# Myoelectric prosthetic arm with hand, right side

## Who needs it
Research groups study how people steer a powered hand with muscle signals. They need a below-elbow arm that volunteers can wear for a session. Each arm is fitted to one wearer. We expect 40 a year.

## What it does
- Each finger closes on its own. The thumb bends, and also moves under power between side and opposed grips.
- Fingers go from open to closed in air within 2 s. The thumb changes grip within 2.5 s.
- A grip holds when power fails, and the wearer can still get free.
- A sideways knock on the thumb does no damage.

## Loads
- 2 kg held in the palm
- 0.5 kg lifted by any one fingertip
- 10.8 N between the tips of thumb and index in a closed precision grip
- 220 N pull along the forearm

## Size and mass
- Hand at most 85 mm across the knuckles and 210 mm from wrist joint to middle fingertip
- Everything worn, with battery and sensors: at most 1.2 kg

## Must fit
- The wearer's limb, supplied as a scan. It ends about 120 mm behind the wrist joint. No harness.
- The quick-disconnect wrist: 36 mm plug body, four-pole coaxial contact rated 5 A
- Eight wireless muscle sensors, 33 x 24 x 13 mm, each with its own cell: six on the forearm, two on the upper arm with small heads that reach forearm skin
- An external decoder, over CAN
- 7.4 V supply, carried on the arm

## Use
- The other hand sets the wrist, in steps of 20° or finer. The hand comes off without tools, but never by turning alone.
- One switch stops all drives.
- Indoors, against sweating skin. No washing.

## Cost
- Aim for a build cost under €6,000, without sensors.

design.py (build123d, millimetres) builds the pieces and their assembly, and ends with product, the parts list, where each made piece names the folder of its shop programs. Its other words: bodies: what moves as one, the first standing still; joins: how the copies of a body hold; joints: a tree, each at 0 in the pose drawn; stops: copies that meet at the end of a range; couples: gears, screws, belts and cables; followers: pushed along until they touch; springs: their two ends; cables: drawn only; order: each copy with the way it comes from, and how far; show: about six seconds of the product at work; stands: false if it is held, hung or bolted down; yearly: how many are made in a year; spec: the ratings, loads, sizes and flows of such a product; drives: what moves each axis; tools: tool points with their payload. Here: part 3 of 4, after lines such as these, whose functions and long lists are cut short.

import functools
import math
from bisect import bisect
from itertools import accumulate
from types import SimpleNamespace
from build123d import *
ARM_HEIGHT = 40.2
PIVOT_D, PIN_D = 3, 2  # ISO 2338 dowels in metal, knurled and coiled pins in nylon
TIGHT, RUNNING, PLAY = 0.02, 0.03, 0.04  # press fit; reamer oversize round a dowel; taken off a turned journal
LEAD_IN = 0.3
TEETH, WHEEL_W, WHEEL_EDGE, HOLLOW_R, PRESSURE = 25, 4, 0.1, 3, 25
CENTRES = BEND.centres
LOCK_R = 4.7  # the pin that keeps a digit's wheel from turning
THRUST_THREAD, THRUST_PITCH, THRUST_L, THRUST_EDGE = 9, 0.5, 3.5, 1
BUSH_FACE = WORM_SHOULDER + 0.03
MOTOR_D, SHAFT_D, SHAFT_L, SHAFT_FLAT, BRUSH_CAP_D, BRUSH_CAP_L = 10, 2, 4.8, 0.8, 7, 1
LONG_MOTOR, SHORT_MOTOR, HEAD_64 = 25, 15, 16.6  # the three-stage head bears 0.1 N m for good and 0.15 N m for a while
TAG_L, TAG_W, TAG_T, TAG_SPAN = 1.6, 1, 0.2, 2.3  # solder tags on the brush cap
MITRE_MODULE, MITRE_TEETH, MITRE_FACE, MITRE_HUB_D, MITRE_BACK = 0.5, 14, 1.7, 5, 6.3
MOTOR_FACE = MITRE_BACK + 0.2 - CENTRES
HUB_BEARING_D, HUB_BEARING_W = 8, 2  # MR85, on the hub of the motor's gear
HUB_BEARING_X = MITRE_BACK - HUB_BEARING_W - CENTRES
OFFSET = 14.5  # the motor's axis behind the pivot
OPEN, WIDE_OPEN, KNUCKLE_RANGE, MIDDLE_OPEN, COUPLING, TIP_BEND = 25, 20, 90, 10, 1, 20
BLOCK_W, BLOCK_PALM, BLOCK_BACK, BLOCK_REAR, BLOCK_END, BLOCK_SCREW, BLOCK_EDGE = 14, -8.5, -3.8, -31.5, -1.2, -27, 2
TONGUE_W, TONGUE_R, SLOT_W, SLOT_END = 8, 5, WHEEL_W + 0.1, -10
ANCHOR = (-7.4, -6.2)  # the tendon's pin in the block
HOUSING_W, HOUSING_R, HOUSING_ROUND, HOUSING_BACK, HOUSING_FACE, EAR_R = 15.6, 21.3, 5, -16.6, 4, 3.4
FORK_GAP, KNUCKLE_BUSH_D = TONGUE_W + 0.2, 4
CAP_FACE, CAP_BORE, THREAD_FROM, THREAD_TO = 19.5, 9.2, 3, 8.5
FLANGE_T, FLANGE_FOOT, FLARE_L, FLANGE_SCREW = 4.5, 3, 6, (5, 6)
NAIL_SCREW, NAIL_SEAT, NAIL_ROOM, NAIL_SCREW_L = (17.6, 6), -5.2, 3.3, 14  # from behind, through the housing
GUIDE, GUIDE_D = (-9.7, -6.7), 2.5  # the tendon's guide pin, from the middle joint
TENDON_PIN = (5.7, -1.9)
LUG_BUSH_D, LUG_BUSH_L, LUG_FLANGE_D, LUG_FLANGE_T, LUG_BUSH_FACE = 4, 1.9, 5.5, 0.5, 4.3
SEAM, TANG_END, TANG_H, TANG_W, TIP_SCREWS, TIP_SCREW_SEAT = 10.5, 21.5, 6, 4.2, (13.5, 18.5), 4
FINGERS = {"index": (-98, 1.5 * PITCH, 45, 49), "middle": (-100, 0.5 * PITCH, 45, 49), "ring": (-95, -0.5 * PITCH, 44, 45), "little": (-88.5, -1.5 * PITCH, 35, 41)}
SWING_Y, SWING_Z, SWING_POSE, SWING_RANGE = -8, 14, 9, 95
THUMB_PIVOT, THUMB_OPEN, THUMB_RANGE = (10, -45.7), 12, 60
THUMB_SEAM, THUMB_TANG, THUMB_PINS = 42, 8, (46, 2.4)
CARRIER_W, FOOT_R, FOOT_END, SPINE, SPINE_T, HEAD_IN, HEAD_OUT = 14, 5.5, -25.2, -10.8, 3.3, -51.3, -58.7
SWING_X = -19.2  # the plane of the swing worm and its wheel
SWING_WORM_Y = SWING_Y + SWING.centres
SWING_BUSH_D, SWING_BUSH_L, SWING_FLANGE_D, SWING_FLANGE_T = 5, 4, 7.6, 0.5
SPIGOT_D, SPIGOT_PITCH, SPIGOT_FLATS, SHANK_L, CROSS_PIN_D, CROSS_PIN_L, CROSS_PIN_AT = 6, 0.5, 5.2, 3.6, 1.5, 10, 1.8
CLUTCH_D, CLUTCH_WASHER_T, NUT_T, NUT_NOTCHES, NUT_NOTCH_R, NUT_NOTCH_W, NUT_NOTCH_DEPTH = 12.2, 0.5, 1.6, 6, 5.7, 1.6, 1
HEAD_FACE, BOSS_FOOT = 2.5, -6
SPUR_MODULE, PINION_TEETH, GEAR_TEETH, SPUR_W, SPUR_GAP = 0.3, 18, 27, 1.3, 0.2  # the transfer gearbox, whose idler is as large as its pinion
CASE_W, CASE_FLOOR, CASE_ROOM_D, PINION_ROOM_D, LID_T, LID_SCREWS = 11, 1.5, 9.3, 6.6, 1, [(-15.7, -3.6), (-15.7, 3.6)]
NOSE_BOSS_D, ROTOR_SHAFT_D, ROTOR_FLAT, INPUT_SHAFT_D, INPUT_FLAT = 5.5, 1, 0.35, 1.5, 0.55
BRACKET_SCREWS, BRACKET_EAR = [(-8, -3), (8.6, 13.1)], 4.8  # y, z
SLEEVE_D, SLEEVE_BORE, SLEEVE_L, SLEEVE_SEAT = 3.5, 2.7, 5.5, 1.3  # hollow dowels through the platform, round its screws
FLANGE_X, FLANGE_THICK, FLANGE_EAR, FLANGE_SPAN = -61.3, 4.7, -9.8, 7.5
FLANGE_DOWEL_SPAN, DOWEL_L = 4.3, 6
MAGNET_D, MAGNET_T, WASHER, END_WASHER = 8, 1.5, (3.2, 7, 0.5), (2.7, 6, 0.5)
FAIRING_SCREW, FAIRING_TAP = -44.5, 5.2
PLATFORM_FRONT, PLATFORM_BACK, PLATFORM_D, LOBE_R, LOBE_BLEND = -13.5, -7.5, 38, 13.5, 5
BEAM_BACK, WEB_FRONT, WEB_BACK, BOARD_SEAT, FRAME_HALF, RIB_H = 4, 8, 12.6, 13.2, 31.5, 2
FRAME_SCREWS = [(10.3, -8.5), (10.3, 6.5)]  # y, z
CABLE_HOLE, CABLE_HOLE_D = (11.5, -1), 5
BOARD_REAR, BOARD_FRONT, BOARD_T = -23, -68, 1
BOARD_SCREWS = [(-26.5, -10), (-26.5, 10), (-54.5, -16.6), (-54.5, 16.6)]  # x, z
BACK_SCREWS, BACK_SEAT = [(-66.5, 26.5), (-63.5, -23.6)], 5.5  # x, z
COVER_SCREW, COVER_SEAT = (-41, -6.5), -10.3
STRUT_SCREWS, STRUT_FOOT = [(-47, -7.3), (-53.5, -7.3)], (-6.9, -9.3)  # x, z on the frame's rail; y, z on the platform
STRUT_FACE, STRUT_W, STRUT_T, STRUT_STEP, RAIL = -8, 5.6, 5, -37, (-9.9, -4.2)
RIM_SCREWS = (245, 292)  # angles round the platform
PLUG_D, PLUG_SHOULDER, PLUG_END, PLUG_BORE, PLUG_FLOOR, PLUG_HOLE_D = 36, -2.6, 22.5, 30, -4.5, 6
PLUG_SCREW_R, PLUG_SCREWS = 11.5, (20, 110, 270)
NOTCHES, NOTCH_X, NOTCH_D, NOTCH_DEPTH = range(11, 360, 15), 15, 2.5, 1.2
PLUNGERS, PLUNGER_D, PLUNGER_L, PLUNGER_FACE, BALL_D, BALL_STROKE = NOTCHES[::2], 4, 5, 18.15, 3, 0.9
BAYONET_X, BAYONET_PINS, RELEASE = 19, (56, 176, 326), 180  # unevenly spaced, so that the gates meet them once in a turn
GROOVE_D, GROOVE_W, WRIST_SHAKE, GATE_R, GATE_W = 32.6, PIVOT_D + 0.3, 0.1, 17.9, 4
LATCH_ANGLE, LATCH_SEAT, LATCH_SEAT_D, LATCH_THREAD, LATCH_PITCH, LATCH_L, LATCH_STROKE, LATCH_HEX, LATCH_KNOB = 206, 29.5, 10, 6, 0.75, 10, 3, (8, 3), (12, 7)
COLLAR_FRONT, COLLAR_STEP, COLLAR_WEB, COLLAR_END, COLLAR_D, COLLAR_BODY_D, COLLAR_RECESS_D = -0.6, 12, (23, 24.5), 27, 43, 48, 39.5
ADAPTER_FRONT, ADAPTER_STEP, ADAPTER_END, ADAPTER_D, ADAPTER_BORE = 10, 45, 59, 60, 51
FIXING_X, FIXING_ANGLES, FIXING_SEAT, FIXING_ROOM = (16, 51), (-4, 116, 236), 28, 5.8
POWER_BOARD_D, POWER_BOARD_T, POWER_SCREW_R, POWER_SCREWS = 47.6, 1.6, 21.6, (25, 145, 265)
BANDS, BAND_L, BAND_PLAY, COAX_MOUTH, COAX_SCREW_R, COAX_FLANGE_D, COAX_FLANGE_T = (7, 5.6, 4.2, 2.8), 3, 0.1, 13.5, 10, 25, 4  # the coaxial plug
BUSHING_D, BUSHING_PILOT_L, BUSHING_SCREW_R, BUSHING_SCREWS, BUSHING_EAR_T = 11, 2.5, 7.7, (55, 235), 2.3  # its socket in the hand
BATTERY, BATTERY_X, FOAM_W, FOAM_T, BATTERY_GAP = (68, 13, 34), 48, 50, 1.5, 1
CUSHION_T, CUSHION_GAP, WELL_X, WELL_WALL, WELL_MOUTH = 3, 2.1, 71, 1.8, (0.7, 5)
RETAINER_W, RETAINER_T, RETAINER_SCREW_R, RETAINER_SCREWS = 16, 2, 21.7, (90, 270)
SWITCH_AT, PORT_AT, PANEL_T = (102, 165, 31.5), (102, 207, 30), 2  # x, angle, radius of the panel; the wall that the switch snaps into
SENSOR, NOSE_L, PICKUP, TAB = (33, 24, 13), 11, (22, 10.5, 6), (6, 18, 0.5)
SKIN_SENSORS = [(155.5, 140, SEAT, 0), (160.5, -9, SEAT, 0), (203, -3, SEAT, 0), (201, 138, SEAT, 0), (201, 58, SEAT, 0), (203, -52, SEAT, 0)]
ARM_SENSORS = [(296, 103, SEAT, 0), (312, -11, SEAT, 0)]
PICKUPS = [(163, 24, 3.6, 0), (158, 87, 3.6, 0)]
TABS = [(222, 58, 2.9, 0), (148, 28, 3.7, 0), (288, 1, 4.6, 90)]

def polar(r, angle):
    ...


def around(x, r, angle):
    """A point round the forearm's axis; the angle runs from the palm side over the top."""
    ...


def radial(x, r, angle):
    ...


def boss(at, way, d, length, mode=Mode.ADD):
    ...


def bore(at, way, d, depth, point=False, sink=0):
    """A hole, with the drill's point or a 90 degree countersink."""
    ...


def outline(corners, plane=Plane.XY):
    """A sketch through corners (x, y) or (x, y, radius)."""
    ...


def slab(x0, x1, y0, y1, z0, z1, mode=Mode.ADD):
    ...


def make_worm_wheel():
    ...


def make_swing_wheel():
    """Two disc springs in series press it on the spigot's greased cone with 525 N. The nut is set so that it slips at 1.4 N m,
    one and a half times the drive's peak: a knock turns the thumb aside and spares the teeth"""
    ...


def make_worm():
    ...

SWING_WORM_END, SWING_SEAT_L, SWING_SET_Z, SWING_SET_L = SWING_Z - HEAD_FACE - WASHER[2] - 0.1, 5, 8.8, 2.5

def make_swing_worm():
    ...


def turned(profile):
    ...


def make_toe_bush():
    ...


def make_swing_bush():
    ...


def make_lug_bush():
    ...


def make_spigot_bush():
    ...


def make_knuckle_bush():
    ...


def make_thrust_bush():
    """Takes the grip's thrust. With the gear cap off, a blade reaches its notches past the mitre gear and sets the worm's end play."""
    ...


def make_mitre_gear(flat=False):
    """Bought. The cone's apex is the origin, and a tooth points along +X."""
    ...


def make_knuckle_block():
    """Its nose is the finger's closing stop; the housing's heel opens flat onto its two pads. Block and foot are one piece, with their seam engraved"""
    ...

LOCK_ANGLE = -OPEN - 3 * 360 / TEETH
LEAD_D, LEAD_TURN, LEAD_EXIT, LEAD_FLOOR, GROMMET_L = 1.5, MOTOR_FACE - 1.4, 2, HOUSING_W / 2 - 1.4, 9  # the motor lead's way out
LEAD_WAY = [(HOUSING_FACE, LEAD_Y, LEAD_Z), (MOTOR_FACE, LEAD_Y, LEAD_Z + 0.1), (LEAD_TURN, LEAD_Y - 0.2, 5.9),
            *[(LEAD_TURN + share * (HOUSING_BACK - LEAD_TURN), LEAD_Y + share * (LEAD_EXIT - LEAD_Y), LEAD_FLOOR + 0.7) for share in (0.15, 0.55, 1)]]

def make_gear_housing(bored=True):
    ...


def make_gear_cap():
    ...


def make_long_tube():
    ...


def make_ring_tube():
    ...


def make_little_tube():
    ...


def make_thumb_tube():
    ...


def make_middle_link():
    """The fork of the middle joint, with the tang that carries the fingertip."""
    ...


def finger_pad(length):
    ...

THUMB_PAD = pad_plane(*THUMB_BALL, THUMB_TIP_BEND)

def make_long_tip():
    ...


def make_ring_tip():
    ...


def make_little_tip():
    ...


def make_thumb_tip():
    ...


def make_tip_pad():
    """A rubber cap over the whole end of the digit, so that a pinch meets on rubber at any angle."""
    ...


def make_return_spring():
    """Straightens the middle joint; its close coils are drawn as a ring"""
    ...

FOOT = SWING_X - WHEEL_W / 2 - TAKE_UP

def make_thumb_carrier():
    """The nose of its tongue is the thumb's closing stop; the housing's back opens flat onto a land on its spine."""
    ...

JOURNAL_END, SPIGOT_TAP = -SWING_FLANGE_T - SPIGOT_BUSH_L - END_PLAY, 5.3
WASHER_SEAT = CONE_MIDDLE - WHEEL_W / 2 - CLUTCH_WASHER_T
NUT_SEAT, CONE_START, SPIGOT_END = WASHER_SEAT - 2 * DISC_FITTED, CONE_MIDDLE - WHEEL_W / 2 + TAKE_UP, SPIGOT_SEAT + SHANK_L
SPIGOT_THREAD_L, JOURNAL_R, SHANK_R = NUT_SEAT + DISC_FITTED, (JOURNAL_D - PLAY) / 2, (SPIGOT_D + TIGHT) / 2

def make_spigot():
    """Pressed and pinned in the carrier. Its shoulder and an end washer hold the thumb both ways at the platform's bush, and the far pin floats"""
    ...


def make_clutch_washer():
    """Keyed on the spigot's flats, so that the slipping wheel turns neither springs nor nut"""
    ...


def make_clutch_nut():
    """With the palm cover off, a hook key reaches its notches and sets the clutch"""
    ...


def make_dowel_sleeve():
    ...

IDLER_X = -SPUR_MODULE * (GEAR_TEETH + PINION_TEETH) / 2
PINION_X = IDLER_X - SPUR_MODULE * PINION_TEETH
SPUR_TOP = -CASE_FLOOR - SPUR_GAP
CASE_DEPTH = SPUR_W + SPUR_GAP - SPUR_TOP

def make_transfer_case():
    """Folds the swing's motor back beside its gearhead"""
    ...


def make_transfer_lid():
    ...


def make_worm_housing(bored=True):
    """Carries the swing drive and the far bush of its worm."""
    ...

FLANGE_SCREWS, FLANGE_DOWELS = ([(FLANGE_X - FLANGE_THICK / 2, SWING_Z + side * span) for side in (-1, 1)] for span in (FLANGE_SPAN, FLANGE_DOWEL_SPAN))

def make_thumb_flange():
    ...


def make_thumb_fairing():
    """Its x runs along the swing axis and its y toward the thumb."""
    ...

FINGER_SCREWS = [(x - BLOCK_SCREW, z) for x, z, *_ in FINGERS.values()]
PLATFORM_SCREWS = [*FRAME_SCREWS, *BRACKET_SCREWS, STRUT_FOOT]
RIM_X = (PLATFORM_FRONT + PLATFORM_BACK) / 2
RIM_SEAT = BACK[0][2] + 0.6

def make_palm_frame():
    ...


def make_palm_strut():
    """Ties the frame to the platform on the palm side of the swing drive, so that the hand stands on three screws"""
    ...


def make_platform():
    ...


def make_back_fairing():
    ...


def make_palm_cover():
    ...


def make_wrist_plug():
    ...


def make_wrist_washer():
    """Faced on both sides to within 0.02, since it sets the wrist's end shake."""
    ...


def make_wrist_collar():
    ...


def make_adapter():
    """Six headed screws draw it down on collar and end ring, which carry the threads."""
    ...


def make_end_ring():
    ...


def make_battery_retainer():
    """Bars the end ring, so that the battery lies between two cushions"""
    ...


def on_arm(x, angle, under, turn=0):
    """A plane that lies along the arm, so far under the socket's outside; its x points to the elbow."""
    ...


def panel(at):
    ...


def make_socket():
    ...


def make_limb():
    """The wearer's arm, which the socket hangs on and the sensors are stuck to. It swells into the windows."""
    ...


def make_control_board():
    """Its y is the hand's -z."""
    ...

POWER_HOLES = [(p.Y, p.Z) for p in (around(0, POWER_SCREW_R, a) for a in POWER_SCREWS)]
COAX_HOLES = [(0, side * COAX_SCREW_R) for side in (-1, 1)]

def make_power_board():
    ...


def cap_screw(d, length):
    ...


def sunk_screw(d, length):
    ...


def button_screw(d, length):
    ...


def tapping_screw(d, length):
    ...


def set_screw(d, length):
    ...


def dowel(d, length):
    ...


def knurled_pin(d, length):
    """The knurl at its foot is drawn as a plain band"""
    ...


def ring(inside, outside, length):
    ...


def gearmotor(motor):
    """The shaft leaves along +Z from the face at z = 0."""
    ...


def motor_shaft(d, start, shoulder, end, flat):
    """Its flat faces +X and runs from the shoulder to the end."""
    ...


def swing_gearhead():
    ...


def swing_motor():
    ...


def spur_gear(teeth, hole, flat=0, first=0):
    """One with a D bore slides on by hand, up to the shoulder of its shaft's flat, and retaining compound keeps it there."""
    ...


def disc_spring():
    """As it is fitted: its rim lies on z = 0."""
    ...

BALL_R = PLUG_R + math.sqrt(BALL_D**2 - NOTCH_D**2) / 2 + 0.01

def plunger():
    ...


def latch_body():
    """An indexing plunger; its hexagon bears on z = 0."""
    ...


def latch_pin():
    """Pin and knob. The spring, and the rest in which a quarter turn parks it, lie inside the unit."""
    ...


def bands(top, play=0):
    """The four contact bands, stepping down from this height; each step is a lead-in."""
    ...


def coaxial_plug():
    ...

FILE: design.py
def coaxial_socket():
    """Its contact springs are left out"""
    top, r = COAX_MOUTH - PLUG_FLOOR, (PLUG_HOLE_D - TIGHT) / 2
    pilot = [(0, -BUSHING_PILOT_L), (r - LEAD_IN, -BUSHING_PILOT_L), (r, LEAD_IN - BUSHING_PILOT_L), (r, 0)]
    with BuildPart() as part:
        revolve(outline([*pilot, (BUSHING_D / 2, 0), (BUSHING_D / 2, top), (BANDS[0] / 2 + 0.8, top), *bands(top, BAND_PLAY)], Plane.XZ), Axis.Z)
        with BuildSketch():
            SlotCenterToCenter(2 * BUSHING_SCREW_R, 5)
        extrude(amount=BUSHING_EAR_T)
        with PolarLocations(BUSHING_SCREW_R, 2):
            Hole(1.1)
    return part.part


def block(length, width, height, edge):
    with BuildPart() as part:
        Box(length, width, height, align=(Align.CENTER, Align.CENTER, Align.MIN))
        fillet(part.edges().filter_by(Axis.Z), edge)
    return part.part


def battery_wrap():
    """Foam that the socket's well squeezes by a third"""
    with BuildPart() as part:
        with BuildSketch():
            RectangleRounded(BATTERY[1] + 2 * FOAM_T, BATTERY[2] + 2 * FOAM_T, 3 + FOAM_T)
            RectangleRounded(*BATTERY[1:], 3, mode=Mode.SUBTRACT)
        extrude(amount=FOAM_W)
    return part.part


def rocker_switch():
    with BuildPart() as part:
        slab(-10.5, 10.5, -7.5, 7.5, 0, 2)
        slab(-9.5, 9.5, -6.35, 6.35, -11, 0)
        extrude(outline([(-8.3, 2), (8.3, 2), (8.3, 5.1), (-8.3, 3.1)], Plane.XZ), 5, both=True)
        for x in (-3.9, 3.1):
            slab(x, x + 0.8, -2.4, 2.4, -17.1, -11)
    return part.part


def bus_socket():
    return turned([(0, -13), (3.2, -13), (3.2, -8), (4, -8), (4, 0), (5.5, 0), (5.5, 2.5), (3, 2.5), (3, -3), (0, -3)])


def sensor_crown(drop=0):
    """The side view of a sensor's case, under its arched top."""
    end, top = SENSOR[0] / 2 + 1, SENSOR[2] - drop
    with BuildSketch(Plane.XZ, mode=Mode.PRIVATE) as sketch:
        with BuildLine():
            ThreePointArc((-end, top - 3.6), (4, top - 0.1), (end, top - 1.3))
            Polyline((end, top - 1.3), (end, 0), (-end, 0), (-end, top - 3.6))
        make_face()
    return sketch.sketch


def sensor(lead=False):
    """A wireless muscle sensor with its case seam, arrow, button, lamp and charging contacts; the kind with a lead has a stepped nose toward -X."""
    length, width, height = SENSOR
    with BuildPart() as arrow:
        extrude(outline([(-11, -3), (5, -3), (5, -5), (12, 0), (5, 5), (5, 3), (-11, 3)]), height + 1)
        extrude(sensor_crown(0.6), width, both=True, mode=Mode.SUBTRACT)
    with BuildPart() as part:
        with BuildSketch():
            RectangleRounded(length, width, 3)
        extrude(amount=height, taper=3)
        extrude(sensor_crown(), width, both=True, mode=Mode.INTERSECT)
        fillet(part.faces().sort_by(Axis.Z)[-1].edges(), 1.8)
        add(arrow.part, mode=Mode.SUBTRACT)
        bore((11.5, 6.5, height), (0, 0, -1), 2, 1.5)
        bore((1, -6.6, height), (0, 0, -1), 4.5, 0.9)
        with BuildSketch(Plane.XY.offset(3)):
            Rectangle(length + 2, width + 2)
            RectangleRounded(length - 1, width - 1, 2.5, mode=Mode.SUBTRACT)
        extrude(amount=0.4, mode=Mode.SUBTRACT)
        for z in (4.6, 7.2):
            slab(8, 12.5, -width / 2, 1 - width / 2, z, z + 1.8, Mode.SUBTRACT)
        if lead:
            extrude(outline([(-9, 0.8), (9, 0.8), (8, 9, 3), (-8, 9, 3)], Plane.YZ.offset(2 - length / 2)), -NOSE_L - 2)
            boss((-length / 2 - NOSE_L, 0, 5), (-1, 0, 0), 4.5, 5)
    return part.part


def pickup():
    length, width, height = PICKUP
    with BuildPart() as part:
        side = [(-length / 2, width / 2 - 0.6, 2), (2, width / 2, 8), (length / 2, 2.6, 1.6)]
        extrude(outline([*side, *[(x, -y, r) for x, y, r in side[::-1]]]), height)
        fillet(part.faces().sort_by(Axis.Z)[-1].edges(), 1.5)
    return part.part


# ---- Places

UP = Pos(0, 0, ARM_HEIGHT)


def place(origin, z_dir, x_dir=None):
    return Plane(origin, x_dir=x_dir, z_dir=z_dir).location


def point(frame, *at):
    return [round(v, 3) for v in (frame * Pos(*at)).position]


def way(frame, *along):
    return [round(v, 6) for v in (frame * Pos(*along)).position - frame.position]


DIGITS = [*FINGERS, "thumb"]
carrier_at = UP * place((0, SWING_Y, SWING_Z), around(0, 1, 90 - SWING_POSE), around(0, 1, -SWING_POSE))
block_at = [UP * place((x, 0, z), (0, 0, -1), (-1, 0, 0)) for x, z, *_ in FINGERS.values()]
base_at = [*block_at, carrier_at * Pos(*THUMB_PIVOT)]
wheel_at = [at * Rot(0, 0, 180 + LOCK_ANGLE) for at in base_at]
first_at = [at * Rot(0, 0, -OPEN) for at in base_at]
worm_at = [at * place((-CENTRES, 0, 0), (0, 1, 0), (1, 0, 0)) for at in first_at]

motor_at = [at * place((MOTOR_FACE, OFFSET, 0), (-1, 0, 0), (0, -1, 0)) for at in first_at]
joint_at = [at * Pos(finger[2], OFFSET) for at, finger in zip(first_at, FINGERS.values())]
outer_at = [at * Rot(0, 0, -MIDDLE_OPEN) for at in joint_at]
thumb_tip_at = first_at[4] * Pos(0, OFFSET)
pad_at = [*[at * finger_pad(finger[3]).location for at, finger in zip(outer_at, FINGERS.values())], thumb_tip_at * THUMB_PAD.location]
swing_wheel_at = carrier_at * place((0, SWING_X, 0), (0, -1, 0), (1, 0, 0))
swing_worm_at = UP * place((SWING_X, SWING_WORM_Y, SWING_Z), (0, 0, -1), (0, -1, 0)) * Rot(0, 0, TEETH * SWING_POSE - 180)
swing_drive_at = UP * Pos(SWING_X, SWING_WORM_Y, HEAD_FACE)
transfer_at = swing_drive_at * Pos(0, 0, -HEAD_64)
swing_motor_at = transfer_at * place((PINION_X, 0, 0), (0, 0, -1), (1, 0, 0))
spigot_at = carrier_at * place((0, PLATFORM_FRONT, 0), (0, -1, 0), (1, 0, 0))
latch_at = UP * radial(BAYONET_X, LATCH_SEAT, LATCH_ANGLE).location
sensor_at, lead_sensor_at, pickup_at, tab_at = ([UP * on_arm(*at).location for at in places] for places in (SKIN_SENSORS, ARM_SENSORS, PICKUPS, TABS))
HALL, LIMB_WAY = (FLANGE_X, -1.9, SWING_Z), (0.995, 0, 0.1)
PALMWARD, BACKWARD, FORWARD, REARWARD = (0, -1, 0), (0, 1, 0), (-1, 0, 0), (1, 0, 0)

if __name__ == "__main__":
    knuckle_block, wheel, worm, mitre, toe_bush, thrust_bush, knuckle_bush = make_knuckle_block(), make_worm_wheel(), make_worm(), make_mitre_gear(), make_toe_bush(), make_thrust_bush(), make_knuckle_bush()
    housing, cap, long_tube, link, long_tip, pad, spring = make_gear_housing(), make_gear_cap(), make_long_tube(), make_middle_link(), make_long_tip(), make_tip_pad(), make_return_spring()
    motor, shaft, plain_sensor, lead_sensor, head = gearmotor(LONG_MOTOR), motor_shaft(SHAFT_D, -5.95, 0.5, SHAFT_L, SHAFT_FLAT), sensor(), sensor(lead=True), pickup()
    lug_bush, spring_pin, flange_screw, tip_screw = make_lug_bush(), ring(0.6 * PIN_D, PIN_D + TIGHT, 12), cap_screw(1.6, 8), tapping_screw(2, 8)
    motor_mitre, lead_sleeve, nail_screw, dowel_sleeve = make_mitre_gear(flat=True), ring(LEAD_D - 0.4, LEAD_D + 0.04, GROMMET_L), tapping_screw(1.6, NAIL_SCREW_L), make_dowel_sleeve()
    race, spur_seat, disc, detent, ball = (MITRE_HUB_D + HUB_BEARING_D) / 2, (-SPUR_TOP, SPUR_W - SPUR_TOP), disc_spring(), plunger(), Sphere(BALL_D / 2)
    outer_ring, inner_ring = ring(race + PLAY, HUB_BEARING_D, HUB_BEARING_W), ring(MITRE_HUB_D, race - PLAY, HUB_BEARING_W)
    assembly = Compound(children=[
        UP * make_socket(),  # Socket-1
        UP * make_end_ring(),  # End ring-1
        UP * make_battery_retainer(),  # Battery retainer-1
        UP * make_adapter(),  # Adapter-1
        UP * make_wrist_collar(),  # Wrist collar-1
        UP * place((PLUG_SHOULDER, 0, 0), REARWARD) * make_wrist_washer(),  # Wrist washer-1
        UP * make_wrist_plug(),  # Wrist plug-1
        UP * make_platform(),  # Platform-1
        UP * make_palm_frame(),  # Palm frame-1
        UP * make_palm_strut(),  # Palm strut-1
        UP * make_back_fairing(),  # Back fairing-1
        UP * make_palm_cover(),  # Palm cover-1
        UP * make_worm_housing(),  # Worm housing-1
        UP * make_thumb_flange(),  # Thumb flange-1
        carrier_at * make_thumb_carrier(),  # Thumb carrier-1
        carrier_at * place((0, 0, 0), (0, 0, -1), (0, 1, 0)) * make_thumb_fairing(),  # Thumb fairing-1
        spigot_at * make_spigot(),  # Spigot-1
        swing_wheel_at * make_swing_wheel(),  # Swing wheel-1
        spigot_at * Pos(0, 0, WASHER_SEAT) * make_clutch_washer(),  # Clutch washer-1
        spigot_at * Pos(0, 0, NUT_SEAT - NUT_T) * make_clutch_nut(),  # Clutch nut-1
        swing_worm_at * make_swing_worm(),  # Swing worm-1
        UP * place((PLATFORM_FRONT, SWING_Y, SWING_Z), FORWARD) * make_spigot_bush(),  # Spigot bush-1
        UP * place((FLANGE_X + SWING_FLANGE_T, SWING_Y, SWING_Z), REARWARD) * make_swing_bush(),  # Swing bush-1
        *[UP * place((PLATFORM_FRONT - SLEEVE_SEAT, *at), FORWARD) * dowel_sleeve for at in FRAME_SCREWS + BRACKET_SCREWS],  # Dowel sleeve
        transfer_at * make_transfer_case(),  # Transfer case-1
        transfer_at * Pos(0, 0, -CASE_DEPTH - LID_T) * make_transfer_lid(),  # Transfer lid-1
        *[at * knuckle_block for at in block_at],  # Knuckle block
        *[at * wheel for at in wheel_at],  # Worm wheel
        *[at * housing for at in first_at],  # Gear housing
        *[at * place((0, 0, side * FORK_GAP / 2), (0, 0, side)) * knuckle_bush for at in first_at for side in (-1, 1)],  # Knuckle bush
        *[at * cap for at in first_at],  # Gear cap
        *[at * worm for at in worm_at],  # Worm
        *[at * Pos(0, 0, -BUSH_FACE) * toe_bush for at in [*worm_at, swing_worm_at]],  # Toe bush
        *[at * Pos(0, 0, BUSH_FACE) * thrust_bush for at in worm_at],  # Thrust bush
        *[at * place((0, 0, side * LUG_BUSH_FACE), (0, 0, side)) * lug_bush for at in joint_at for side in (-1, 1)],  # Lug bush
        *[at * long_tube for at in first_at[:2]],  # Long tube
        first_at[2] * make_ring_tube(),  # Ring tube-1
        first_at[3] * make_little_tube(),  # Little tube-1
        first_at[4] * make_thumb_tube(),  # Thumb tube-1
        *[at * link for at in outer_at],  # Middle link
        *[at * long_tip for at in outer_at[:2]],  # Long tip
        outer_at[2] * make_ring_tip(),  # Ring tip-1
        outer_at[3] * make_little_tip(),  # Little tip-1
        thumb_tip_at * make_thumb_tip(),  # Thumb tip-1
        *[at * pad for at in pad_at],  # Tip pad
        *[at * spring for at in joint_at],  # Return spring
        UP * place((0, BOARD_SEAT, 0), BACKWARD, REARWARD) * make_control_board(),  # Control board-1
        UP * Plane.YZ.offset(COLLAR_END).location * make_power_board(),  # Power board-1
        *[motor_at[k] * motor for k in (0, 1, 2, 4)],  # Gearmotor
        *[motor_at[k] * shaft for k in (0, 1, 2, 4)],  # Gearmotor shaft
        motor_at[3] * gearmotor(SHORT_MOTOR),  # Short gearmotor-1
        motor_at[3] * shaft,  # Short gearmotor shaft-1
        swing_drive_at * swing_gearhead(),  # Swing gearhead-1
        transfer_at * Rot(180, 0, 0) * motor_shaft(INPUT_SHAFT_D, 6.05 - HEAD_64, *spur_seat, INPUT_FLAT),  # Swing gearhead input-1
        swing_motor_at * swing_motor(),  # Swing motor-1
        swing_motor_at * motor_shaft(ROTOR_SHAFT_D, -5.95, *spur_seat, ROTOR_FLAT),  # Swing motor shaft-1
        transfer_at * Pos(PINION_X, 0) * spur_gear(PINION_TEETH, ROTOR_SHAFT_D, ROTOR_FLAT, 180 / PINION_TEETH),  # Transfer pinion-1
        transfer_at * Pos(IDLER_X, 0) * spur_gear(PINION_TEETH, PIN_D + PLAY),  # Transfer idler-1
        transfer_at * spur_gear(GEAR_TEETH, INPUT_SHAFT_D, INPUT_FLAT),  # Transfer gear-1
        transfer_at * Pos(IDLER_X, 0, -DOWEL_L) * dowel(PIN_D, DOWEL_L),  # Dowel-1
        *[UP * place((x, BLOCK_BACK - 2, z), BACKWARD) * dowel(PIN_D, DOWEL_L) for x, z in FLANGE_DOWELS],  # Dowel
        *[transfer_at * place((*at, -CASE_DEPTH - LID_T), (0, 0, -1)) * cap_screw(1.6, 4) for at in LID_SCREWS],  # Lid screw
        swing_worm_at * place((0, 0, SWING_Z - HEAD_FACE), (0, 0, -1), (1, 0, 0)) * shaft,  # Swing gearhead shaft-1
        swing_drive_at * ring(*WASHER),  # Thrust washer-1
        swing_worm_at * place((SHAFT_FLAT + SWING_SET_L, 0, SWING_SET_Z), (1, 0, 0)) * set_screw(2, SWING_SET_L),  # Worm set screw-1
        *[at * place((-CENTRES, OFFSET, 0), (0, -1, 0), (1, 0, 0)) * mitre for at in first_at],  # Mitre gear
        *[at * place((-CENTRES, OFFSET, 0), (1, 0, 0), (0, -1, 0)) * Rot(0, 0, 180 / MITRE_TEETH) * motor_mitre for at in first_at],  # Motor mitre gear
        *[at * place((HUB_BEARING_X, OFFSET, 0), (1, 0, 0)) * outer_ring for at in first_at],  # Hub bearing
        *[at * place((HUB_BEARING_X, OFFSET, 0), (1, 0, 0)) * inner_ring for at in first_at],  # Hub bearing inner ring
        *[at * place(LEAD_WAY[0], (-1, 0, 0)) * lead_sleeve for at in first_at],  # Lead grommet
        *[at * Pos(0, 0, -8) * dowel(PIVOT_D, 16) for at in base_at],  # Pivot pin
        *[at * Pos(0, 0, -7) * knurled_pin(PIVOT_D, 14) for at in joint_at],  # Knurled pin
        *[at * Pos(-LOCK_R, 0, -TONGUE_W / 2) * dowel(PIN_D, TONGUE_W) for at in wheel_at],  # Lock pin
        *[at * Pos(*ANCHOR, -6) * dowel(PIN_D, 12) for at in block_at],  # Anchor pin
        *[at * Pos(*TENDON_PIN, -6) * spring_pin for at in outer_at],  # Spring pin
        *[thumb_tip_at * Pos(THUMB_PINS[0], side * THUMB_PINS[1], -6) * spring_pin for side in (-1, 1)],  # Spring pin
        *[at * Pos(*GUIDE, -5) * knurled_pin(GUIDE_D, 10) for at in joint_at],  # Guide pin
        carrier_at * place((0, HEAD_OUT + 5, 0), (0, -1, 0)) * dowel(PIVOT_D, 12),  # Swing pin-1
        carrier_at * place((0, HEAD_OUT, 0), (0, -1, 0)) * ring(PIVOT_D + 0.1, MAGNET_D, MAGNET_T),  # Ring magnet-1
        *[spigot_at * place((0, 0, z), (0, 0, side)) * disc for z, side in ((WASHER_SEAT, -1), (NUT_SEAT, 1))],  # Disc spring
        carrier_at * Pos(0, FOOT - CROSS_PIN_AT, -CROSS_PIN_L / 2) * ring(0.6 * CROSS_PIN_D, CROSS_PIN_D + TIGHT, CROSS_PIN_L),  # Cross pin-1
        spigot_at * place((0, 0, JOURNAL_END), (0, 0, -1)) * ring(*END_WASHER),  # Swing washer-1
        spigot_at * place((0, 0, JOURNAL_END - END_WASHER[2]), (0, 0, -1)) * button_screw(2.5, 5),  # Spigot screw-1
        UP * place(HALL, REARWARD, BACKWARD) * block(3, 4, 1.5, 0.3),  # Hall sensor-1
        *[at * place((HOUSING_FACE + FLANGE_T, FLANGE_SCREW[0], side * FLANGE_SCREW[1]), (1, 0, 0)) * flange_screw for at in first_at for side in (-1, 1)],  # Tube screw
        *[at * place((NAIL_SEAT, NAIL_SCREW[0], side * NAIL_SCREW[1]), (-1, 0, 0)) * nail_screw for at in first_at for side in (-1, 1)],  # Rear tube screw
        *[at * place((x, 0, -TIP_SCREW_SEAT), (0, 0, -1)) * tip_screw for at in outer_at for x in TIP_SCREWS],  # Tip screw
        *[UP * place((x, BLOCK_PALM, z), PALMWARD) * sunk_screw(2.5, 10) for x, z in FINGER_SCREWS],  # Frame screw
        *[UP * place((PLATFORM_BACK - 0.1, *at), REARWARD) * sunk_screw(2.5, 10) for at in PLATFORM_SCREWS],  # Frame screw
        *[UP * place((x, STRUT_FACE, z), PALMWARD) * sunk_screw(2.5, 10) for x, z in STRUT_SCREWS],  # Frame screw
        *[UP * place((x, FLANGE_EAR, z), PALMWARD) * cap_screw(2, 10) for x, z in FLANGE_SCREWS],  # Long screw
        UP * place((COVER_SCREW[0], COVER_SEAT, COVER_SCREW[1]), PALMWARD) * cap_screw(2, 10),  # Long screw-3
        *[UP * place((x, y, z), BACKWARD) * cap_screw(2, 5) for y, places in ((BOARD_SEAT + BOARD_T, BOARD_SCREWS), (BACK_SEAT, BACK_SCREWS)) for x, z in places],  # Short screw
        *[UP * place((COLLAR_END + POWER_BOARD_T, *at), REARWARD) * cap_screw(2, 5) for at in POWER_HOLES + COAX_HOLES],  # Short screw
        *[UP * place(around(PLUG_FLOOR + BUSHING_EAR_T, BUSHING_SCREW_R, angle), REARWARD) * cap_screw(2, 5) for angle in BUSHING_SCREWS],  # Short screw
        *[UP * place(around(ADAPTER_STEP - RETAINER_T, RETAINER_SCREW_R, angle), FORWARD) * cap_screw(2, 5) for angle in RETAINER_SCREWS],  # Short screw
        *[UP * radial(RIM_X, RIM_SEAT, angle).location * sunk_screw(2, 6) for angle in RIM_SCREWS],  # Cover screw
        carrier_at * place((SPINE - 2.2, FAIRING_SCREW, 0), (-1, 0, 0)) * sunk_screw(2, 5),  # Fairing screw-1
        *[UP * place(around(PLUG_FLOOR, PLUG_SCREW_R, angle), REARWARD) * cap_screw(3, 8) for angle in PLUG_SCREWS],  # Plug screw
        *[UP * radial(x, FIXING_SEAT, angle).location * button_screw(3, 8) for x in FIXING_X for angle in FIXING_ANGLES],  # Adapter screw
        *[UP * radial(BAYONET_X, GROOVE_D / 2 + 0.2, angle).location * dowel(PIVOT_D, DOWEL_L) for angle in BAYONET_PINS],  # Bayonet pin
        *[UP * radial(NOTCH_X, PLUNGER_FACE, angle).location * detent for angle in PLUNGERS],  # Spring plunger
        *[UP * radial(NOTCH_X, BALL_R, angle).location * ball for angle in PLUNGERS],  # Plunger ball
        latch_at * latch_body(),  # Wrist latch-1
        latch_at * latch_pin(),  # Wrist latch pin-1
        UP * Plane.YZ.offset(COLLAR_END).location * coaxial_plug(),  # Coaxial plug-1
        UP * place((PLUG_FLOOR, 0, 0), REARWARD, around(0, 1, BUSHING_SCREWS[0])) * coaxial_socket(),  # Coaxial socket-1
        UP * place((BATTERY_X, 0, 0), REARWARD, BACKWARD) * block(*BATTERY[1:], BATTERY[0], 3),  # Battery-1
        UP * place((BATTERY_X + BATTERY[0] - FOAM_W, 0, 0), REARWARD, BACKWARD) * battery_wrap(),  # Battery wrap-1
        *[UP * place((x, 0, 0), REARWARD, BACKWARD) * block(*BATTERY[1:], CUSHION_T, 3) for x in (BATTERY_X - CUSHION_T, BATTERY_X + BATTERY[0])],  # Battery cushion
        UP * place((PLATFORM_FRONT, *CABLE_HOLE), REARWARD) * ring(CABLE_HOLE_D - 1, CABLE_HOLE_D + 0.05, PLUG_FLOOR - PLATFORM_FRONT),  # Cable grommet-1
        UP * panel(SWITCH_AT).location * rocker_switch(),  # Power switch-1
        UP * panel(PORT_AT).location * bus_socket(),  # Bus connector-1
        *[at * plain_sensor for at in sensor_at],  # Muscle sensor
        *[at * lead_sensor for at in lead_sensor_at],  # Lead sensor
        *[at * head for at in pickup_at],  # Pickup head
        *[at * block(*TAB, 0.5) for at in tab_at],  # Tape tab
        UP * make_limb(),  # Wearer's arm-1
    ])


# ---- Product

def copies(name, *numbers):
    return [f"{name}-{n}" for n in numbers]


def made(material, finish, *names):
    return {name: {"folder": name.lower().replace(" ", "_"), "material": material, "finish": finish} for name in names}


def unit(bought, finish, **grams):
    return {name.replace("_", " "): {"bought": bought, "finish": finish, "grams": g} for name, g in grams.items()}


def thread(d, pitch, start, end, male=False):
    return {"male": male, "d": d, "pitch": pitch, "from": list(start), "to": list(end)}


def put(names, origin, travel, **more):
    return {"put": [names] if isinstance(names, str) else names, "from": list(origin), "travel": travel, **more}


BLACK, PALE = "#1c1b1d plastic", "#d8d9d3 anodised aluminium"
pieces = {
    **made("PA12", BLACK, "Socket", "Battery retainer", "Back fairing", "Palm cover", "Thumb fairing", "Gear cap", "Long tube", "Ring tube", "Little tube", "Thumb tube", "Middle link", "Long tip", "Ring tip", "Little tip", "Thumb tip"),
    **made("aluminium 7075-T6", PALE, "Knuckle block", "Thumb carrier", "Thumb flange", "Platform"),
    **made("aluminium 7075-T6", "#1c1b1d anodised aluminium", "Gear housing", "Palm frame", "Palm strut", "Worm housing", "Transfer case"),
    **made("aluminium 5052-H32", "aluminium", "Transfer lid"),
    **made("aluminium 6061-T6", PALE, "Wrist collar"),
    **made("aluminium 6061-T6", "aluminium", "End ring"),
    **made("stainless steel 303", "stainless steel", "Wrist plug", "Spigot", "Clutch nut", "Dowel sleeve"),
    **made("stainless steel 304", "stainless steel", "Clutch washer"),
    **made("stainless steel 420", "stainless steel", "Worm", "Swing worm"),
    **made("phosphor bronze", "bronze", "Worm wheel", "Swing wheel", "Toe bush", "Thrust bush", "Knuckle bush", "Swing bush", "Spigot bush", "Lug bush"),
    **made("acetal (POM)", "#b9b99c plastic", "Adapter"),
    **made("acetal (POM)", BLACK, "Wrist washer"),
    **made("rubber", "black rubber", "Tip pad"),
    **made("spring steel", "steel", "Return spring"),
    **made("FR4", "black plastic", "Control board", "Power board"),
    **unit("coreless DC motor 10 x 25, 1.5 W, 2.9 ohm winding for a current-limited 7.4 V bridge, with 64:1 planetary head", "steel", Gearmotor=17.4, Gearmotor_shaft=0.27),
    **unit("coreless DC motor 10 x 15, 0.75 W, 7 ohm winding for a current-limited 7.4 V bridge, with 64:1 planetary head", "steel", Short_gearmotor=14, Short_gearmotor_shaft=0.27),
    **unit("coreless DC motor 10 x 15, 0.75 W, 7 ohm winding for a current-limited 7.4 V bridge, shaft with flat", "steel", Swing_motor=6.5, Swing_motor_shaft=0.06),
    **unit("planetary gearbox 10 mm, 64:1, three stages, input shaft with flat", "steel", Swing_gearhead=7.4, Swing_gearhead_input=0.17, Swing_gearhead_shaft=0.27),
    **unit("brass spur gear, module 0.3, 18 teeth, D bore 1", "brass", Transfer_pinion=0.23),
    **unit("brass spur gear, module 0.3, 18 teeth, running bore for 2", "brass", Transfer_idler=0.21),
    **unit("brass spur gear, module 0.3, 27 teeth, D bore 1.5", "brass", Transfer_gear=0.53),
    **unit("ball bearing MR85, open, 5 x 8 x 2", "steel", Hub_bearing=0.15, Hub_bearing_inner_ring=0.1),
    **unit("disc spring DIN 2093, 12 x 6.2 x 0.6, free height 0.95", "blackened steel", Disc_spring=0.39),
    **unit("steel mitre gear, module 0.5, 14 teeth, teeth case-hardened to 58 HRC, bore 2", "steel", Mitre_gear=0.55),
    **unit("steel mitre gear, module 0.5, 14 teeth, teeth case-hardened to 58 HRC, D bore 2", "steel", Motor_mitre_gear=0.55),
    **unit("sintered bronze thrust washer 3.2 x 7 x 0.5", "bronze", Thrust_washer=0.1),
    **unit("press-in spring plunger 4 x 5 with 3 mm ball, 2.5 to 6 N", "stainless steel", Spring_plunger=0.3, Plunger_ball=0.1),
    **unit("spring-loaded indexing plunger with rest position, M6 x 0.75, hardened 3 mm pin, stroke 3, 3 to 12 N", "blackened steel", Wrist_latch=2.8, Wrist_latch_pin=1.6),
    **unit("coaxial plug connector of the quick-disconnect wrist, 4 slip ring bands, 24 V 5 A", "black plastic", Coaxial_plug=6),
    **unit("coaxial socket connector of the quick-disconnect wrist, 4 slip ring contacts, 24 V 5 A", "black plastic", Coaxial_socket=3),
    **unit("ring magnet 8 x 3.1 x 1.5, magnetised across, epoxy coated", "black paint", Ring_magnet=0.5),
    **unit("linear Hall sensor DRV5055, TO-92, 3.3 V", "black plastic", Hall_sensor=0.1),
    **unit("lithium polymer battery 7.4 V 1300 mAh, 8 A, with protection, balancer and thermistor", "#3a4f8a plastic", Battery=66),
    **unit("rocker switch 21 x 15, snap-in, solder lugs, 24 V 10 A", "black plastic", Power_switch=4),
    **unit("8 mm round panel connector for potting, 5 recessed poles, keyed, 30 V 3 A, for charger, thermistor and CAN bus", "nickel", Bus_connector=4),
    **unit("wireless EMG sensor with its own cell and radio, self-adhesive", "#19191a plastic", Muscle_sensor=14),
    **unit("wireless EMG sensor for a remote head, with its own cell and radio, self-adhesive", "#19191a plastic", Lead_sensor=16),
    **unit("EMG pickup electrode on a lead, self-adhesive", "#19191a plastic", Pickup_head=2),
    **unit("knurled pin 3 x 14, stainless, ground, straight knurl at one end", "stainless steel", Knurled_pin=0.77),
    **unit("knurled pin 2.5 x 10, stainless, ground, straight knurl at one end", "stainless steel", Guide_pin=0.38),
    **unit("coiled spring pin ISO 8750, 2 x 12, stainless", "stainless steel", Spring_pin=0.19),
    **unit("coiled spring pin ISO 8750, 1.5 x 10, stainless", "stainless steel", Cross_pin=0.09),
    **unit("adhesive tape tab 6 x 18", "#1f7a45 plastic", Tape_tab=0.05),
    **{name: {"bought": size, "finish": "stainless steel"} for name, size in {
        "Pivot pin": "ISO2338 3x16", "Swing pin": "ISO2338 3x12", "Bayonet pin": "ISO2338 3x6", "Lock pin": "ISO2338 2x8", "Anchor pin": "ISO2338 2x12", "Dowel": "ISO2338 2x6",
        "Lid screw": "ISO4762 M1.6x4", "Tube screw": "ISO4762 M1.6x8", "Rear tube screw": "TAPPING 1.6x14", "Tip screw": "TAPPING 2x8", "Frame screw": "ISO10642 M2.5x10", "Cover screw": "ISO10642 M2x6",
        "Fairing screw": "ISO10642 M2x5", "Long screw": "ISO4762 M2x10", "Short screw": "ISO4762 M2x5", "Plug screw": "ISO4762 M3x8", "Spigot screw": "ISO7380 M2.5x5", "Swing washer": "ISO7089 M2.5"}.items()},
    **{name: {"bought": size, "finish": "blackened steel"} for name, size in {"Adapter screw": "ISO7380 M3x8", "Worm set screw": "ISO4026 M2x2.5"}.items()},
    "Battery wrap": {"bought": "self-adhesive foam tape 50 x 1.5", "material": "foam", "finish": "black rubber"},
    "Lead grommet": {"bought": "silicone grommet sleeve 1.1 x 1.5 x 9", "material": "silicone", "finish": "black rubber"},
    "Battery cushion": {"bought": "self-adhesive foam pad 13 x 34 x 3", "material": "foam", "finish": "black rubber"},
    "Cable grommet": {"bought": "silicone grommet sleeve 4 x 5 x 9", "material": "silicone", "finish": "black rubber"},
    "Wearer's arm": {"bought": "the wearer's residual limb (soft fitting dummy)", "material": "foam", "finish": "#c9998a plastic", "prop": True},
}
pieces["Thrust bush"]["threads"] = [thread(THRUST_THREAD, THRUST_PITCH, (0, 0, 0), (0, 0, THRUST_L), male=True)]
pieces["Gear housing"]["threads"] = [thread(THRUST_THREAD, THRUST_PITCH, (-CENTRES, THREAD_TO, 0), (-CENTRES, THREAD_FROM, 0))]
pieces["Spigot"]["threads"] = [thread(SPIGOT_D, SPIGOT_PITCH, (0, 0, 0), (0, 0, SPIGOT_THREAD_L), male=True)]
pieces["Clutch nut"]["threads"] = [thread(SPIGOT_D, SPIGOT_PITCH, (0, 0, NUT_T), (0, 0, 0))]
pieces["Wrist latch"]["threads"] = [thread(LATCH_THREAD, LATCH_PITCH, (0, 0, 0), (0, 0, -LATCH_L), male=True)]
pieces["Coaxial plug"]["threads"] = [thread(2, 0.4, (*at, 0), (*at, -COAX_FLANGE_T)) for at in COAX_HOLES]
pieces["Return spring"]["flexible"] = True

CLUTCH = ["Swing wheel-1", "Clutch washer-1", *copies("Disc spring", 1, 2), "Clutch nut-1"]
bodies = {
    "forearm": ["Socket-1"],
    "palm": ["Wrist plug-1", "Coaxial socket-1", "Platform-1", "Palm frame-1", "Back fairing-1", "Palm cover-1", "Worm housing-1", "Thumb flange-1", "Control board-1", "Toe bush-6", "Hall sensor-1",
             "Palm strut-1", "Cable grommet-1", "Thrust washer-1", "Swing bush-1", "Spigot bush-1", "Swing gearhead-1", "Swing motor-1", "Transfer case-1", "Transfer lid-1",
             *copies("Lid screw", 1, 2), *copies("Dowel", 1, 2, 3), *copies("Dowel sleeve", 1, 2, 3, 4),
             *copies("Frame screw", *range(1, 12)), *copies("Long screw", 1, 2, 3), *copies("Short screw", *range(1, 7), 12, 13), *copies("Cover screw", 1, 2), *copies("Plug screw", 1, 2, 3),
             *[f"{name}-{n}" for name in ("Knuckle block", "Worm wheel", "Pivot pin", "Lock pin", "Anchor pin") for n in (1, 2, 3, 4)]],
    "thumb carrier": ["Thumb carrier-1", "Thumb fairing-1", "Fairing screw-1", "Spigot-1", "Cross pin-1", *CLUTCH, "Swing washer-1", "Spigot screw-1", "Swing pin-1", "Ring magnet-1",
                      "Pivot pin-5", "Worm wheel-5", "Lock pin-5"],
    "latch": ["Wrist latch pin-1"],
    "swing worm": ["Swing worm-1", "Swing gearhead shaft-1", "Worm set screw-1"],
    "swing input": ["Swing gearhead input-1", "Transfer gear-1"],
    "swing idler": ["Transfer idler-1"],
    "swing motor": ["Swing motor shaft-1", "Transfer pinion-1"],
}

joins = [["End ring-1", "Socket-1", "glue"], *[[c, "Battery-1", "glue"] for c in ("Battery wrap-1", *copies("Battery cushion", 1, 2))], ["Battery wrap-1", "Socket-1", "press"], ["Cable grommet-1", "Platform-1", "press"],
         ["Bus connector-1", "Socket-1", "glue"], ["Power switch-1", "Socket-1", "snap"],
         ["Spigot bush-1", "Platform-1", "press"], ["Swing bush-1", "Thumb flange-1", "press"], ["Toe bush-6", "Worm housing-1", "press"], ["Swing gearhead-1", "Worm housing-1", "glue"], ["Hall sensor-1", "Palm frame-1", "glue"],
         ["Swing gearhead-1", "Transfer case-1", "glue"], ["Swing motor-1", "Transfer case-1", "glue"], ["Dowel-1", "Transfer case-1", "press"], *[[c, "Palm frame-1", "press"] for c in copies("Dowel", 2, 3)],
         ["Transfer gear-1", "Swing gearhead input-1", "glue"], ["Transfer pinion-1", "Swing motor shaft-1", "glue"],
         *[[c, "Thumb carrier-1", "press"] for c in ("Spigot-1", "Cross pin-1", "Swing pin-1")], ["Cross pin-1", "Spigot-1", "press"], ["Ring magnet-1", "Thumb carrier-1", "glue"],
         *[[pin, held, "press"] for pin in copies("Spring pin", 5, 6) for held in ("Thumb tip-1", "Thumb tube-1")],
         *[[c, "Wrist collar-1", "press"] for c in copies("Spring plunger", *range(1, len(PLUNGERS) + 1)) + copies("Bayonet pin", 1, 2, 3)]]
on_skin = [*copies("Muscle sensor", *range(1, 7)), *copies("Lead sensor", 1, 2), *copies("Pickup head", 1, 2), *copies("Tape tab", 1, 2, 3)]
joins += [[c, "Wearer's arm-1", "glue"] for c in on_skin]  # all sensors sit on double-sided tape and peel off
joints = [{"name": "wrist", "type": "hinge", "on": "forearm", "moves": "palm", "at": point(UP, 0, 0, 0), "axis": REARWARD, "holds_by": ["Plunger ball-1", "Wrist plug-1"]},
          {"name": "latch", "type": "slide", "on": "forearm", "moves": "latch", "at": point(latch_at, 0, 0, 0), "axis": way(latch_at, 0, 0, 1), "range": [0, LATCH_STROKE],
           "holds_by": ["Wrist latch pin-1", "Wrist latch-1"]},
          {"name": "thumb swing", "type": "hinge", "on": "palm", "moves": "thumb carrier", "at": point(swing_wheel_at, 0, 0, 0), "axis": FORWARD, "range": [0, SWING_RANGE]},
          *[{"name": name, "type": "hinge", "on": "palm", "moves": name, "at": point(at, x, 0, 0), "axis": way(swing_worm_at, 0, 0, 1)}
            for name, at, x in (("swing worm", swing_worm_at, 0), ("swing input", transfer_at, 0), ("swing idler", transfer_at, IDLER_X), ("swing motor", transfer_at, PINION_X))]]
SPUR_RATIO = GEAR_TEETH / PINION_TEETH
couples = [{"follows": "swing worm", "drive": "thumb swing", "ratio": -TEETH, "between": ["Swing worm-1", "Swing wheel-1"]},
           {"follows": "swing input", "drive": "swing worm", "ratio": 64, "between": ["Swing gearhead input-1", "Swing gearhead shaft-1"], "unit": True},
           {"follows": "swing idler", "drive": "swing input", "ratio": -SPUR_RATIO, "between": ["Transfer idler-1", "Transfer gear-1"]},
           {"follows": "swing motor", "drive": "swing idler", "ratio": -1, "between": ["Transfer pinion-1", "Transfer idler-1"]}]
# Windings: N m per ampere, ohms, microhenries, amperes when idle and for good; the shunt in ohms; the choke in microhenries and ohms.
# At 0.15 V on the shunt the bridge rests for 20 microseconds. The choke carries the current through that rest, and a stalled motor keeps a mean of 0.9 A (the short ones 0.6 A).
VOLTS, TRIP_VOLTS, OFF_TIME, BRIDGE_OHMS, CLOSING_AMPERES = 7.4, 0.15, 20, 1, 0.12
LONG_WINDING = SimpleNamespace(torque=3.52e-3, ohms=2.9, inductance=60, idle=0.02, lasting=0.64, shunt=0.133, choke=100, choke_ohms=0.46)
SHORT_WINDING = SimpleNamespace(torque=3.3e-3, ohms=7, inductance=80, idle=0.02, lasting=0.3, shunt=0.2, choke=220, choke_ohms=0.9)
WINDINGS = {name: SHORT_WINDING if name in ("little", "swing") else LONG_WINDING for name in (*DIGITS, "swing")}
# Worms, wheels and bushes run in a lithium grease with molybdenum disulphide (friction 0.1). The 4.9 degree worms hold without current.
DIGIT_TRAIN, SWING_TRAIN = (64 * TEETH, 0.73 * 0.92 * 0.3), (SPUR_RATIO * 64 * TEETH, 0.9 * 0.73 * 0.3)  # reduction, efficiency


def loop_ohms(winding):
    return winding.ohms + winding.choke_ohms + winding.shunt + BRIDGE_OHMS


def stall_amperes(winding):
    """The mean over one cycle of the chopper."""
    lag, full, trip = (winding.inductance + winding.choke) / loop_ohms(winding), VOLTS / loop_ohms(winding), TRIP_VOLTS / winding.shunt
    on_time = lag * math.log((full - trip * math.exp(-OFF_TIME / lag)) / (full - trip))
    return full * on_time / (on_time + OFF_TIME)


def rating(winding, reduction, efficiency):
    """The speed is that of closing on air. Under rated torque the long motors keep 46 degrees a second."""
    at_joint = lambda amperes: round((amperes - winding.idle) * winding.torque * reduction * efficiency, 2)
    volts = VOLTS - CLOSING_AMPERES * loop_ohms(winding)
    return {"rated": at_joint(winding.lasting), "peak": at_joint(stall_amperes(winding)), "speed": int(math.degrees(volts / winding.torque / reduction))}


drives = [{"joint": "thumb swing", "by": ["Swing motor-1", "Swing motor shaft-1"], **rating(WINDINGS["swing"], *SWING_TRAIN)}]
followers, springs, stops = [], [], []
for n, angle in enumerate(PLUNGERS, 1):
    bodies[f"detent {n}"] = [f"Plunger ball-{n}"]
    joints.append({"name": f"detent {n}", "type": "slide", "on": "forearm", "moves": f"detent {n}", "at": point(UP, *around(NOTCH_X, BALL_R, angle)), "axis": list(around(0, 1, angle)), "range": [0, BALL_STROKE]})
    followers.append({"joint": f"detent {n}", "between": [f"Plunger ball-{n}", "Wrist plug-1"], "toward": -1})

# Plugs on the control board (x, z) and on the power board (y, z)
CONTROL_PLUGS = {"index": (-64.5, 13.5), "middle": (-64.5, 4.5), "ring": (-64.5, -4.5), "little": (-64.5, -13.5), "thumb": (-47.5, 16), "swing": (-47.5, -16), "hall": (-39.5, 15), "supply": (-28, 0)}
POWER_PLUGS = {"battery": (-14.5, -3), "switch": (14, 5), "wrist": (14, -5.5), "port": (0, 16.8), "bus": (-7, -15)}
SWITCH_PLUG_PITCH = 3  # Molex Micro-Fit 3.0: header 43650-0215, housing 43645-0200 on the lead


def lead(d, *legs, finish="black rubber"):
    """A cable along legs (body, frame, points)."""
    return {"d": d, "finish": finish, "through": [[on, point(frame, *p)] for on, frame, points in legs for p in points]}


def cores(d, *legs, finishes=("red rubber", "black rubber"), tails=()):
    """Cores of diameter d that lie side by side along one way; each may end in a leg of its own."""
    through = lead(d, *legs)["through"]
    points, side, strands = [Vector(p) for on, p in through], Vector(1, 2, 3), [[] for finish in finishes]
    for k, (on, _) in enumerate(through):
        along = (points[min(k + 1, len(points) - 1)] - points[max(k - 1, 0)]).normalized()
        side = (side - along * side.dot(along)).normalized()
        for n, strand in enumerate(strands):
            a, b = polar(d / 2 / math.sin(math.pi / len(strands)), n * 360 / len(strands))
            strand.append([on, [round(v, 3) for v in points[k] + side * a + along.cross(side) * b]])
    for strand, tail in zip(strands, tails):
        strand += lead(d, tail)["through"]
    return [{"d": d, "finish": finish, "through": strand} for finish, strand in zip(finishes, strands)]


def control_plug(name):
    return CONTROL_PLUGS[name][0], BOARD_SEAT + BOARD_T + 1, CONTROL_PLUGS[name][1]


def power_plug(name, pole_z=0):
    y, z = POWER_PLUGS[name]
    return COLLAR_END + POWER_BOARD_T + 6, y, z + pole_z


def service_loop(x0, x1, start, turn):
    return [tuple(around(x0 + (x1 - x0) * k / 12, 22.2, start + turn * k / 12)) for k in range(13)]


# Rails: battery 7.4 V, 4.8 A with all six motors at their limits -> 5 A fuse on the power board -> power switch, which is the stop and cuts all drives -> coaxial plug and socket -> control board.
#   The charger reaches the battery from the bus connector through a 2 A fuse and a diode, which keeps the pole dead; the fifth pole gives it the battery's thermistor.
#   No two plugs on the power board are alike: battery JST VH 3-pole, switch Molex Micro-Fit 2-pole, wrist supply JST VH 2-pole, bus connector JST XH 5-pole, wrist bus JST XH 2-pole.
#   3.3 V, 150 mA from the control board's regulator feeds the controller, the CAN transceiver, the buzzer and the Hall sensor.
#   A divider gives the controller the battery's voltage. Under 7.2 V at rest it beeps and reports over CAN; under 7 V the hand only opens, well before the pack's protection cuts out at 6 V.
# Motors, each through a choke and a twin lead: index and middle on DRV8847 U3 (J2, J3), ring and little on U4 (J4, J5), thumb bend and swing on U5 (J6, J7).
#   A move ends after 0.2 s at the current limit. If the controller stops, its watchdog resets it and a pull-down puts the bridges to sleep.
# Feedback: the six shunts and the swing's Hall sensor (J8) go to the controller's converter. There are no brakes and no finger encoders; each digit stalls on a stop at both ends.
# The muscle sensors run on their own cells and send by radio to the decoder off the arm, whose commands arrive over CAN at the bus connector.
BUS, PACK = ("yellow rubber", "green rubber"), ("red rubber", "black rubber", "white rubber")
cables = [
    *cores(1.4, ("forearm", UP, [(BATTERY_X + 4, -BATTERY[1] / 2, -7), (55, -11.5, -7), (64, -13, -6.5), (84, -14, -6), (91, -14.5, 0), (84, -14, 6), (64, -13.5, 5), (48, -14.3, 0), power_plug("battery")]), finishes=PACK),
    *[lead(1.4, ("forearm", UP, [tuple(panel(SWITCH_AT).from_local_coords((tag, 0, -15))), tuple(panel(SWITCH_AT).from_local_coords((tag - 3, -5 - step, -14.5))),
                                 *[(x, y, z + step) for x, y, z in ((84, 14.5, 6), (64, 14, 5), (47, 14, 7))], (42.8 + step, 15, 12), *service_loop(39 + step, 39 + step, 120, -300),
                                 (42.4 + step, 18.5, 4 + step), power_plug("switch", pole * SWITCH_PLUG_PITCH / 2)]), finish="red rubber") for tag, step, pole in ((-3.9, -0.75, -1), (3.1, 0.75, 1))],
    *cores(0.9, ("forearm", UP, [tuple(panel(PORT_AT).from_local_coords((0, 0, -13))), (99, 12.4, -7), (92, 12, -7), (66, 12.5, -7.5), (47, 12, -10), (42, 11, -14), *service_loop(36, 33.2, 255, 540),
                                 (39.5, -2, 19), power_plug("port")]), finishes=(*PACK, *BUS)),
    *cores(1.4, ("forearm", UP, [power_plug("wrist"), (39, 10, -4), (38, 4, -1.5), (32, 1, -0.4), (COLLAR_END, 1, 0)])),
    *cores(0.7, ("forearm", UP, [power_plug("bus"), (38, -6, -11), (37, -3, -4), (32, -1.2, -0.6), (COLLAR_END, -1, 0)]), finishes=BUS),
    *cores(1.2, ("palm", UP, [(3, BUSHING_D / 2, 0), (1.5, 9.8, -0.6), (-4.5, *CABLE_HOLE), (-12, *CABLE_HOLE), (-17, 13, -0.6), (-22, 15.4, 0), control_plug("supply")]), finishes=("red rubber", "black rubber", *BUS)),
    *cores(0.5, ("palm", UP, [control_plug("swing"), (-47, 15.2, -20.5), (-45, 12, -22.5), (-42, 6, -18), (-39, 6, -8), (-37.8, 5.2, -1), (-35.6, 2.8, 1.8)]),
           tails=[("palm", swing_motor_at, [(-TAG_T, side * TAG_SPAN, -SHORT_MOTOR - TAG_L / 2)]) for side in (-1, 1)]),
    *cores(0.5, ("palm", UP, [control_plug("hall"), (-41, 15.2, 20.3), (-46, 12.5, 22.8), (-54, 7, 21.5), (-60, 4, 16), (FLANGE_X + 0.8, -0.2, SWING_Z)]), finishes=PACK),
    lead(1.6, ("forearm", lead_sensor_at[0], [(-SENSOR[0] / 2 - NOSE_L - 5, 0, 5)]),
         ("forearm", UP, [(250, -2, 62), (230, -6, 61), (209, -10, 68), (195, -16, 76), (196, -27, 73), (203, -39, 65), (206, -49, 50), (200, -47, 30), (187, -42, 20.5)]), ("forearm", pickup_at[0], [(PICKUP[0] / 2, 0, 4.3)]), finish="#77736f rubber"),
    lead(1.6, ("forearm", lead_sensor_at[1], [(-SENSOR[0] / 2 - NOSE_L - 5, 0, 5)]),
         ("forearm", UP, [(275, -46, 3), (271, -46, -20), (257, -46, -30), (243, -42, -25), (232, -39, -16), (214, -45, -19), (193, -47, -20), (177, -40, -20), (171, -24, -31), (170, 0, -37), (172, 30, -26), (180, 43, 5),
                          (179, 38, 29), (179, 27, 45), (180, 15, 55), (178, 5, 54), (175, -1, 47)]), ("forearm", pickup_at[1], [(PICKUP[0] / 2, 0, 4.3)]), finish="#77736f rubber"),
]

# The S of slack in a finger's lead, which the knuckle draws out by 18 mm: behind the pivot, height, share of the way across
SLACK = [(19.3, 15.6, 0.5), (16.6, 13.2, 0.8), (19.3, 10.8, 0.9), (25.6, 10.2, 0.9), (28.1, 7.8, 0.85), (25.6, 5.4, 0.9), (20.8, 5.8, 0.95), (17.3, 7.4, 1)]
# The ends of its two cores, from the middle of the brush cap to the tags
TAG_TAILS = [[(-0.65, -2.8, 3.9), (0.1, -2.5, 2.9), (0.8, -1.6, 2.4), (0.9, -TAG_T, TAG_SPAN)], [(-0.65, -3.2, 3.7), (0.1, -2.7, 2.4), (0.9, -2.3, 0.6), (1, -1.7, -1.6), (0.9, -TAG_T, -TAG_SPAN)]]
TUBES = ["Long tube-1", "Long tube-2", "Ring tube-1", "Little tube-1", "Thumb tube-1"]
TIPS = ["Long tip-1", "Long tip-2", "Ring tip-1", "Little tip-1", "Thumb tip-1"]
MOTORS = [("Gearmotor", 1), ("Gearmotor", 2), ("Gearmotor", 3), ("Short gearmotor", 1), ("Gearmotor", 4)]
digit_steps = []
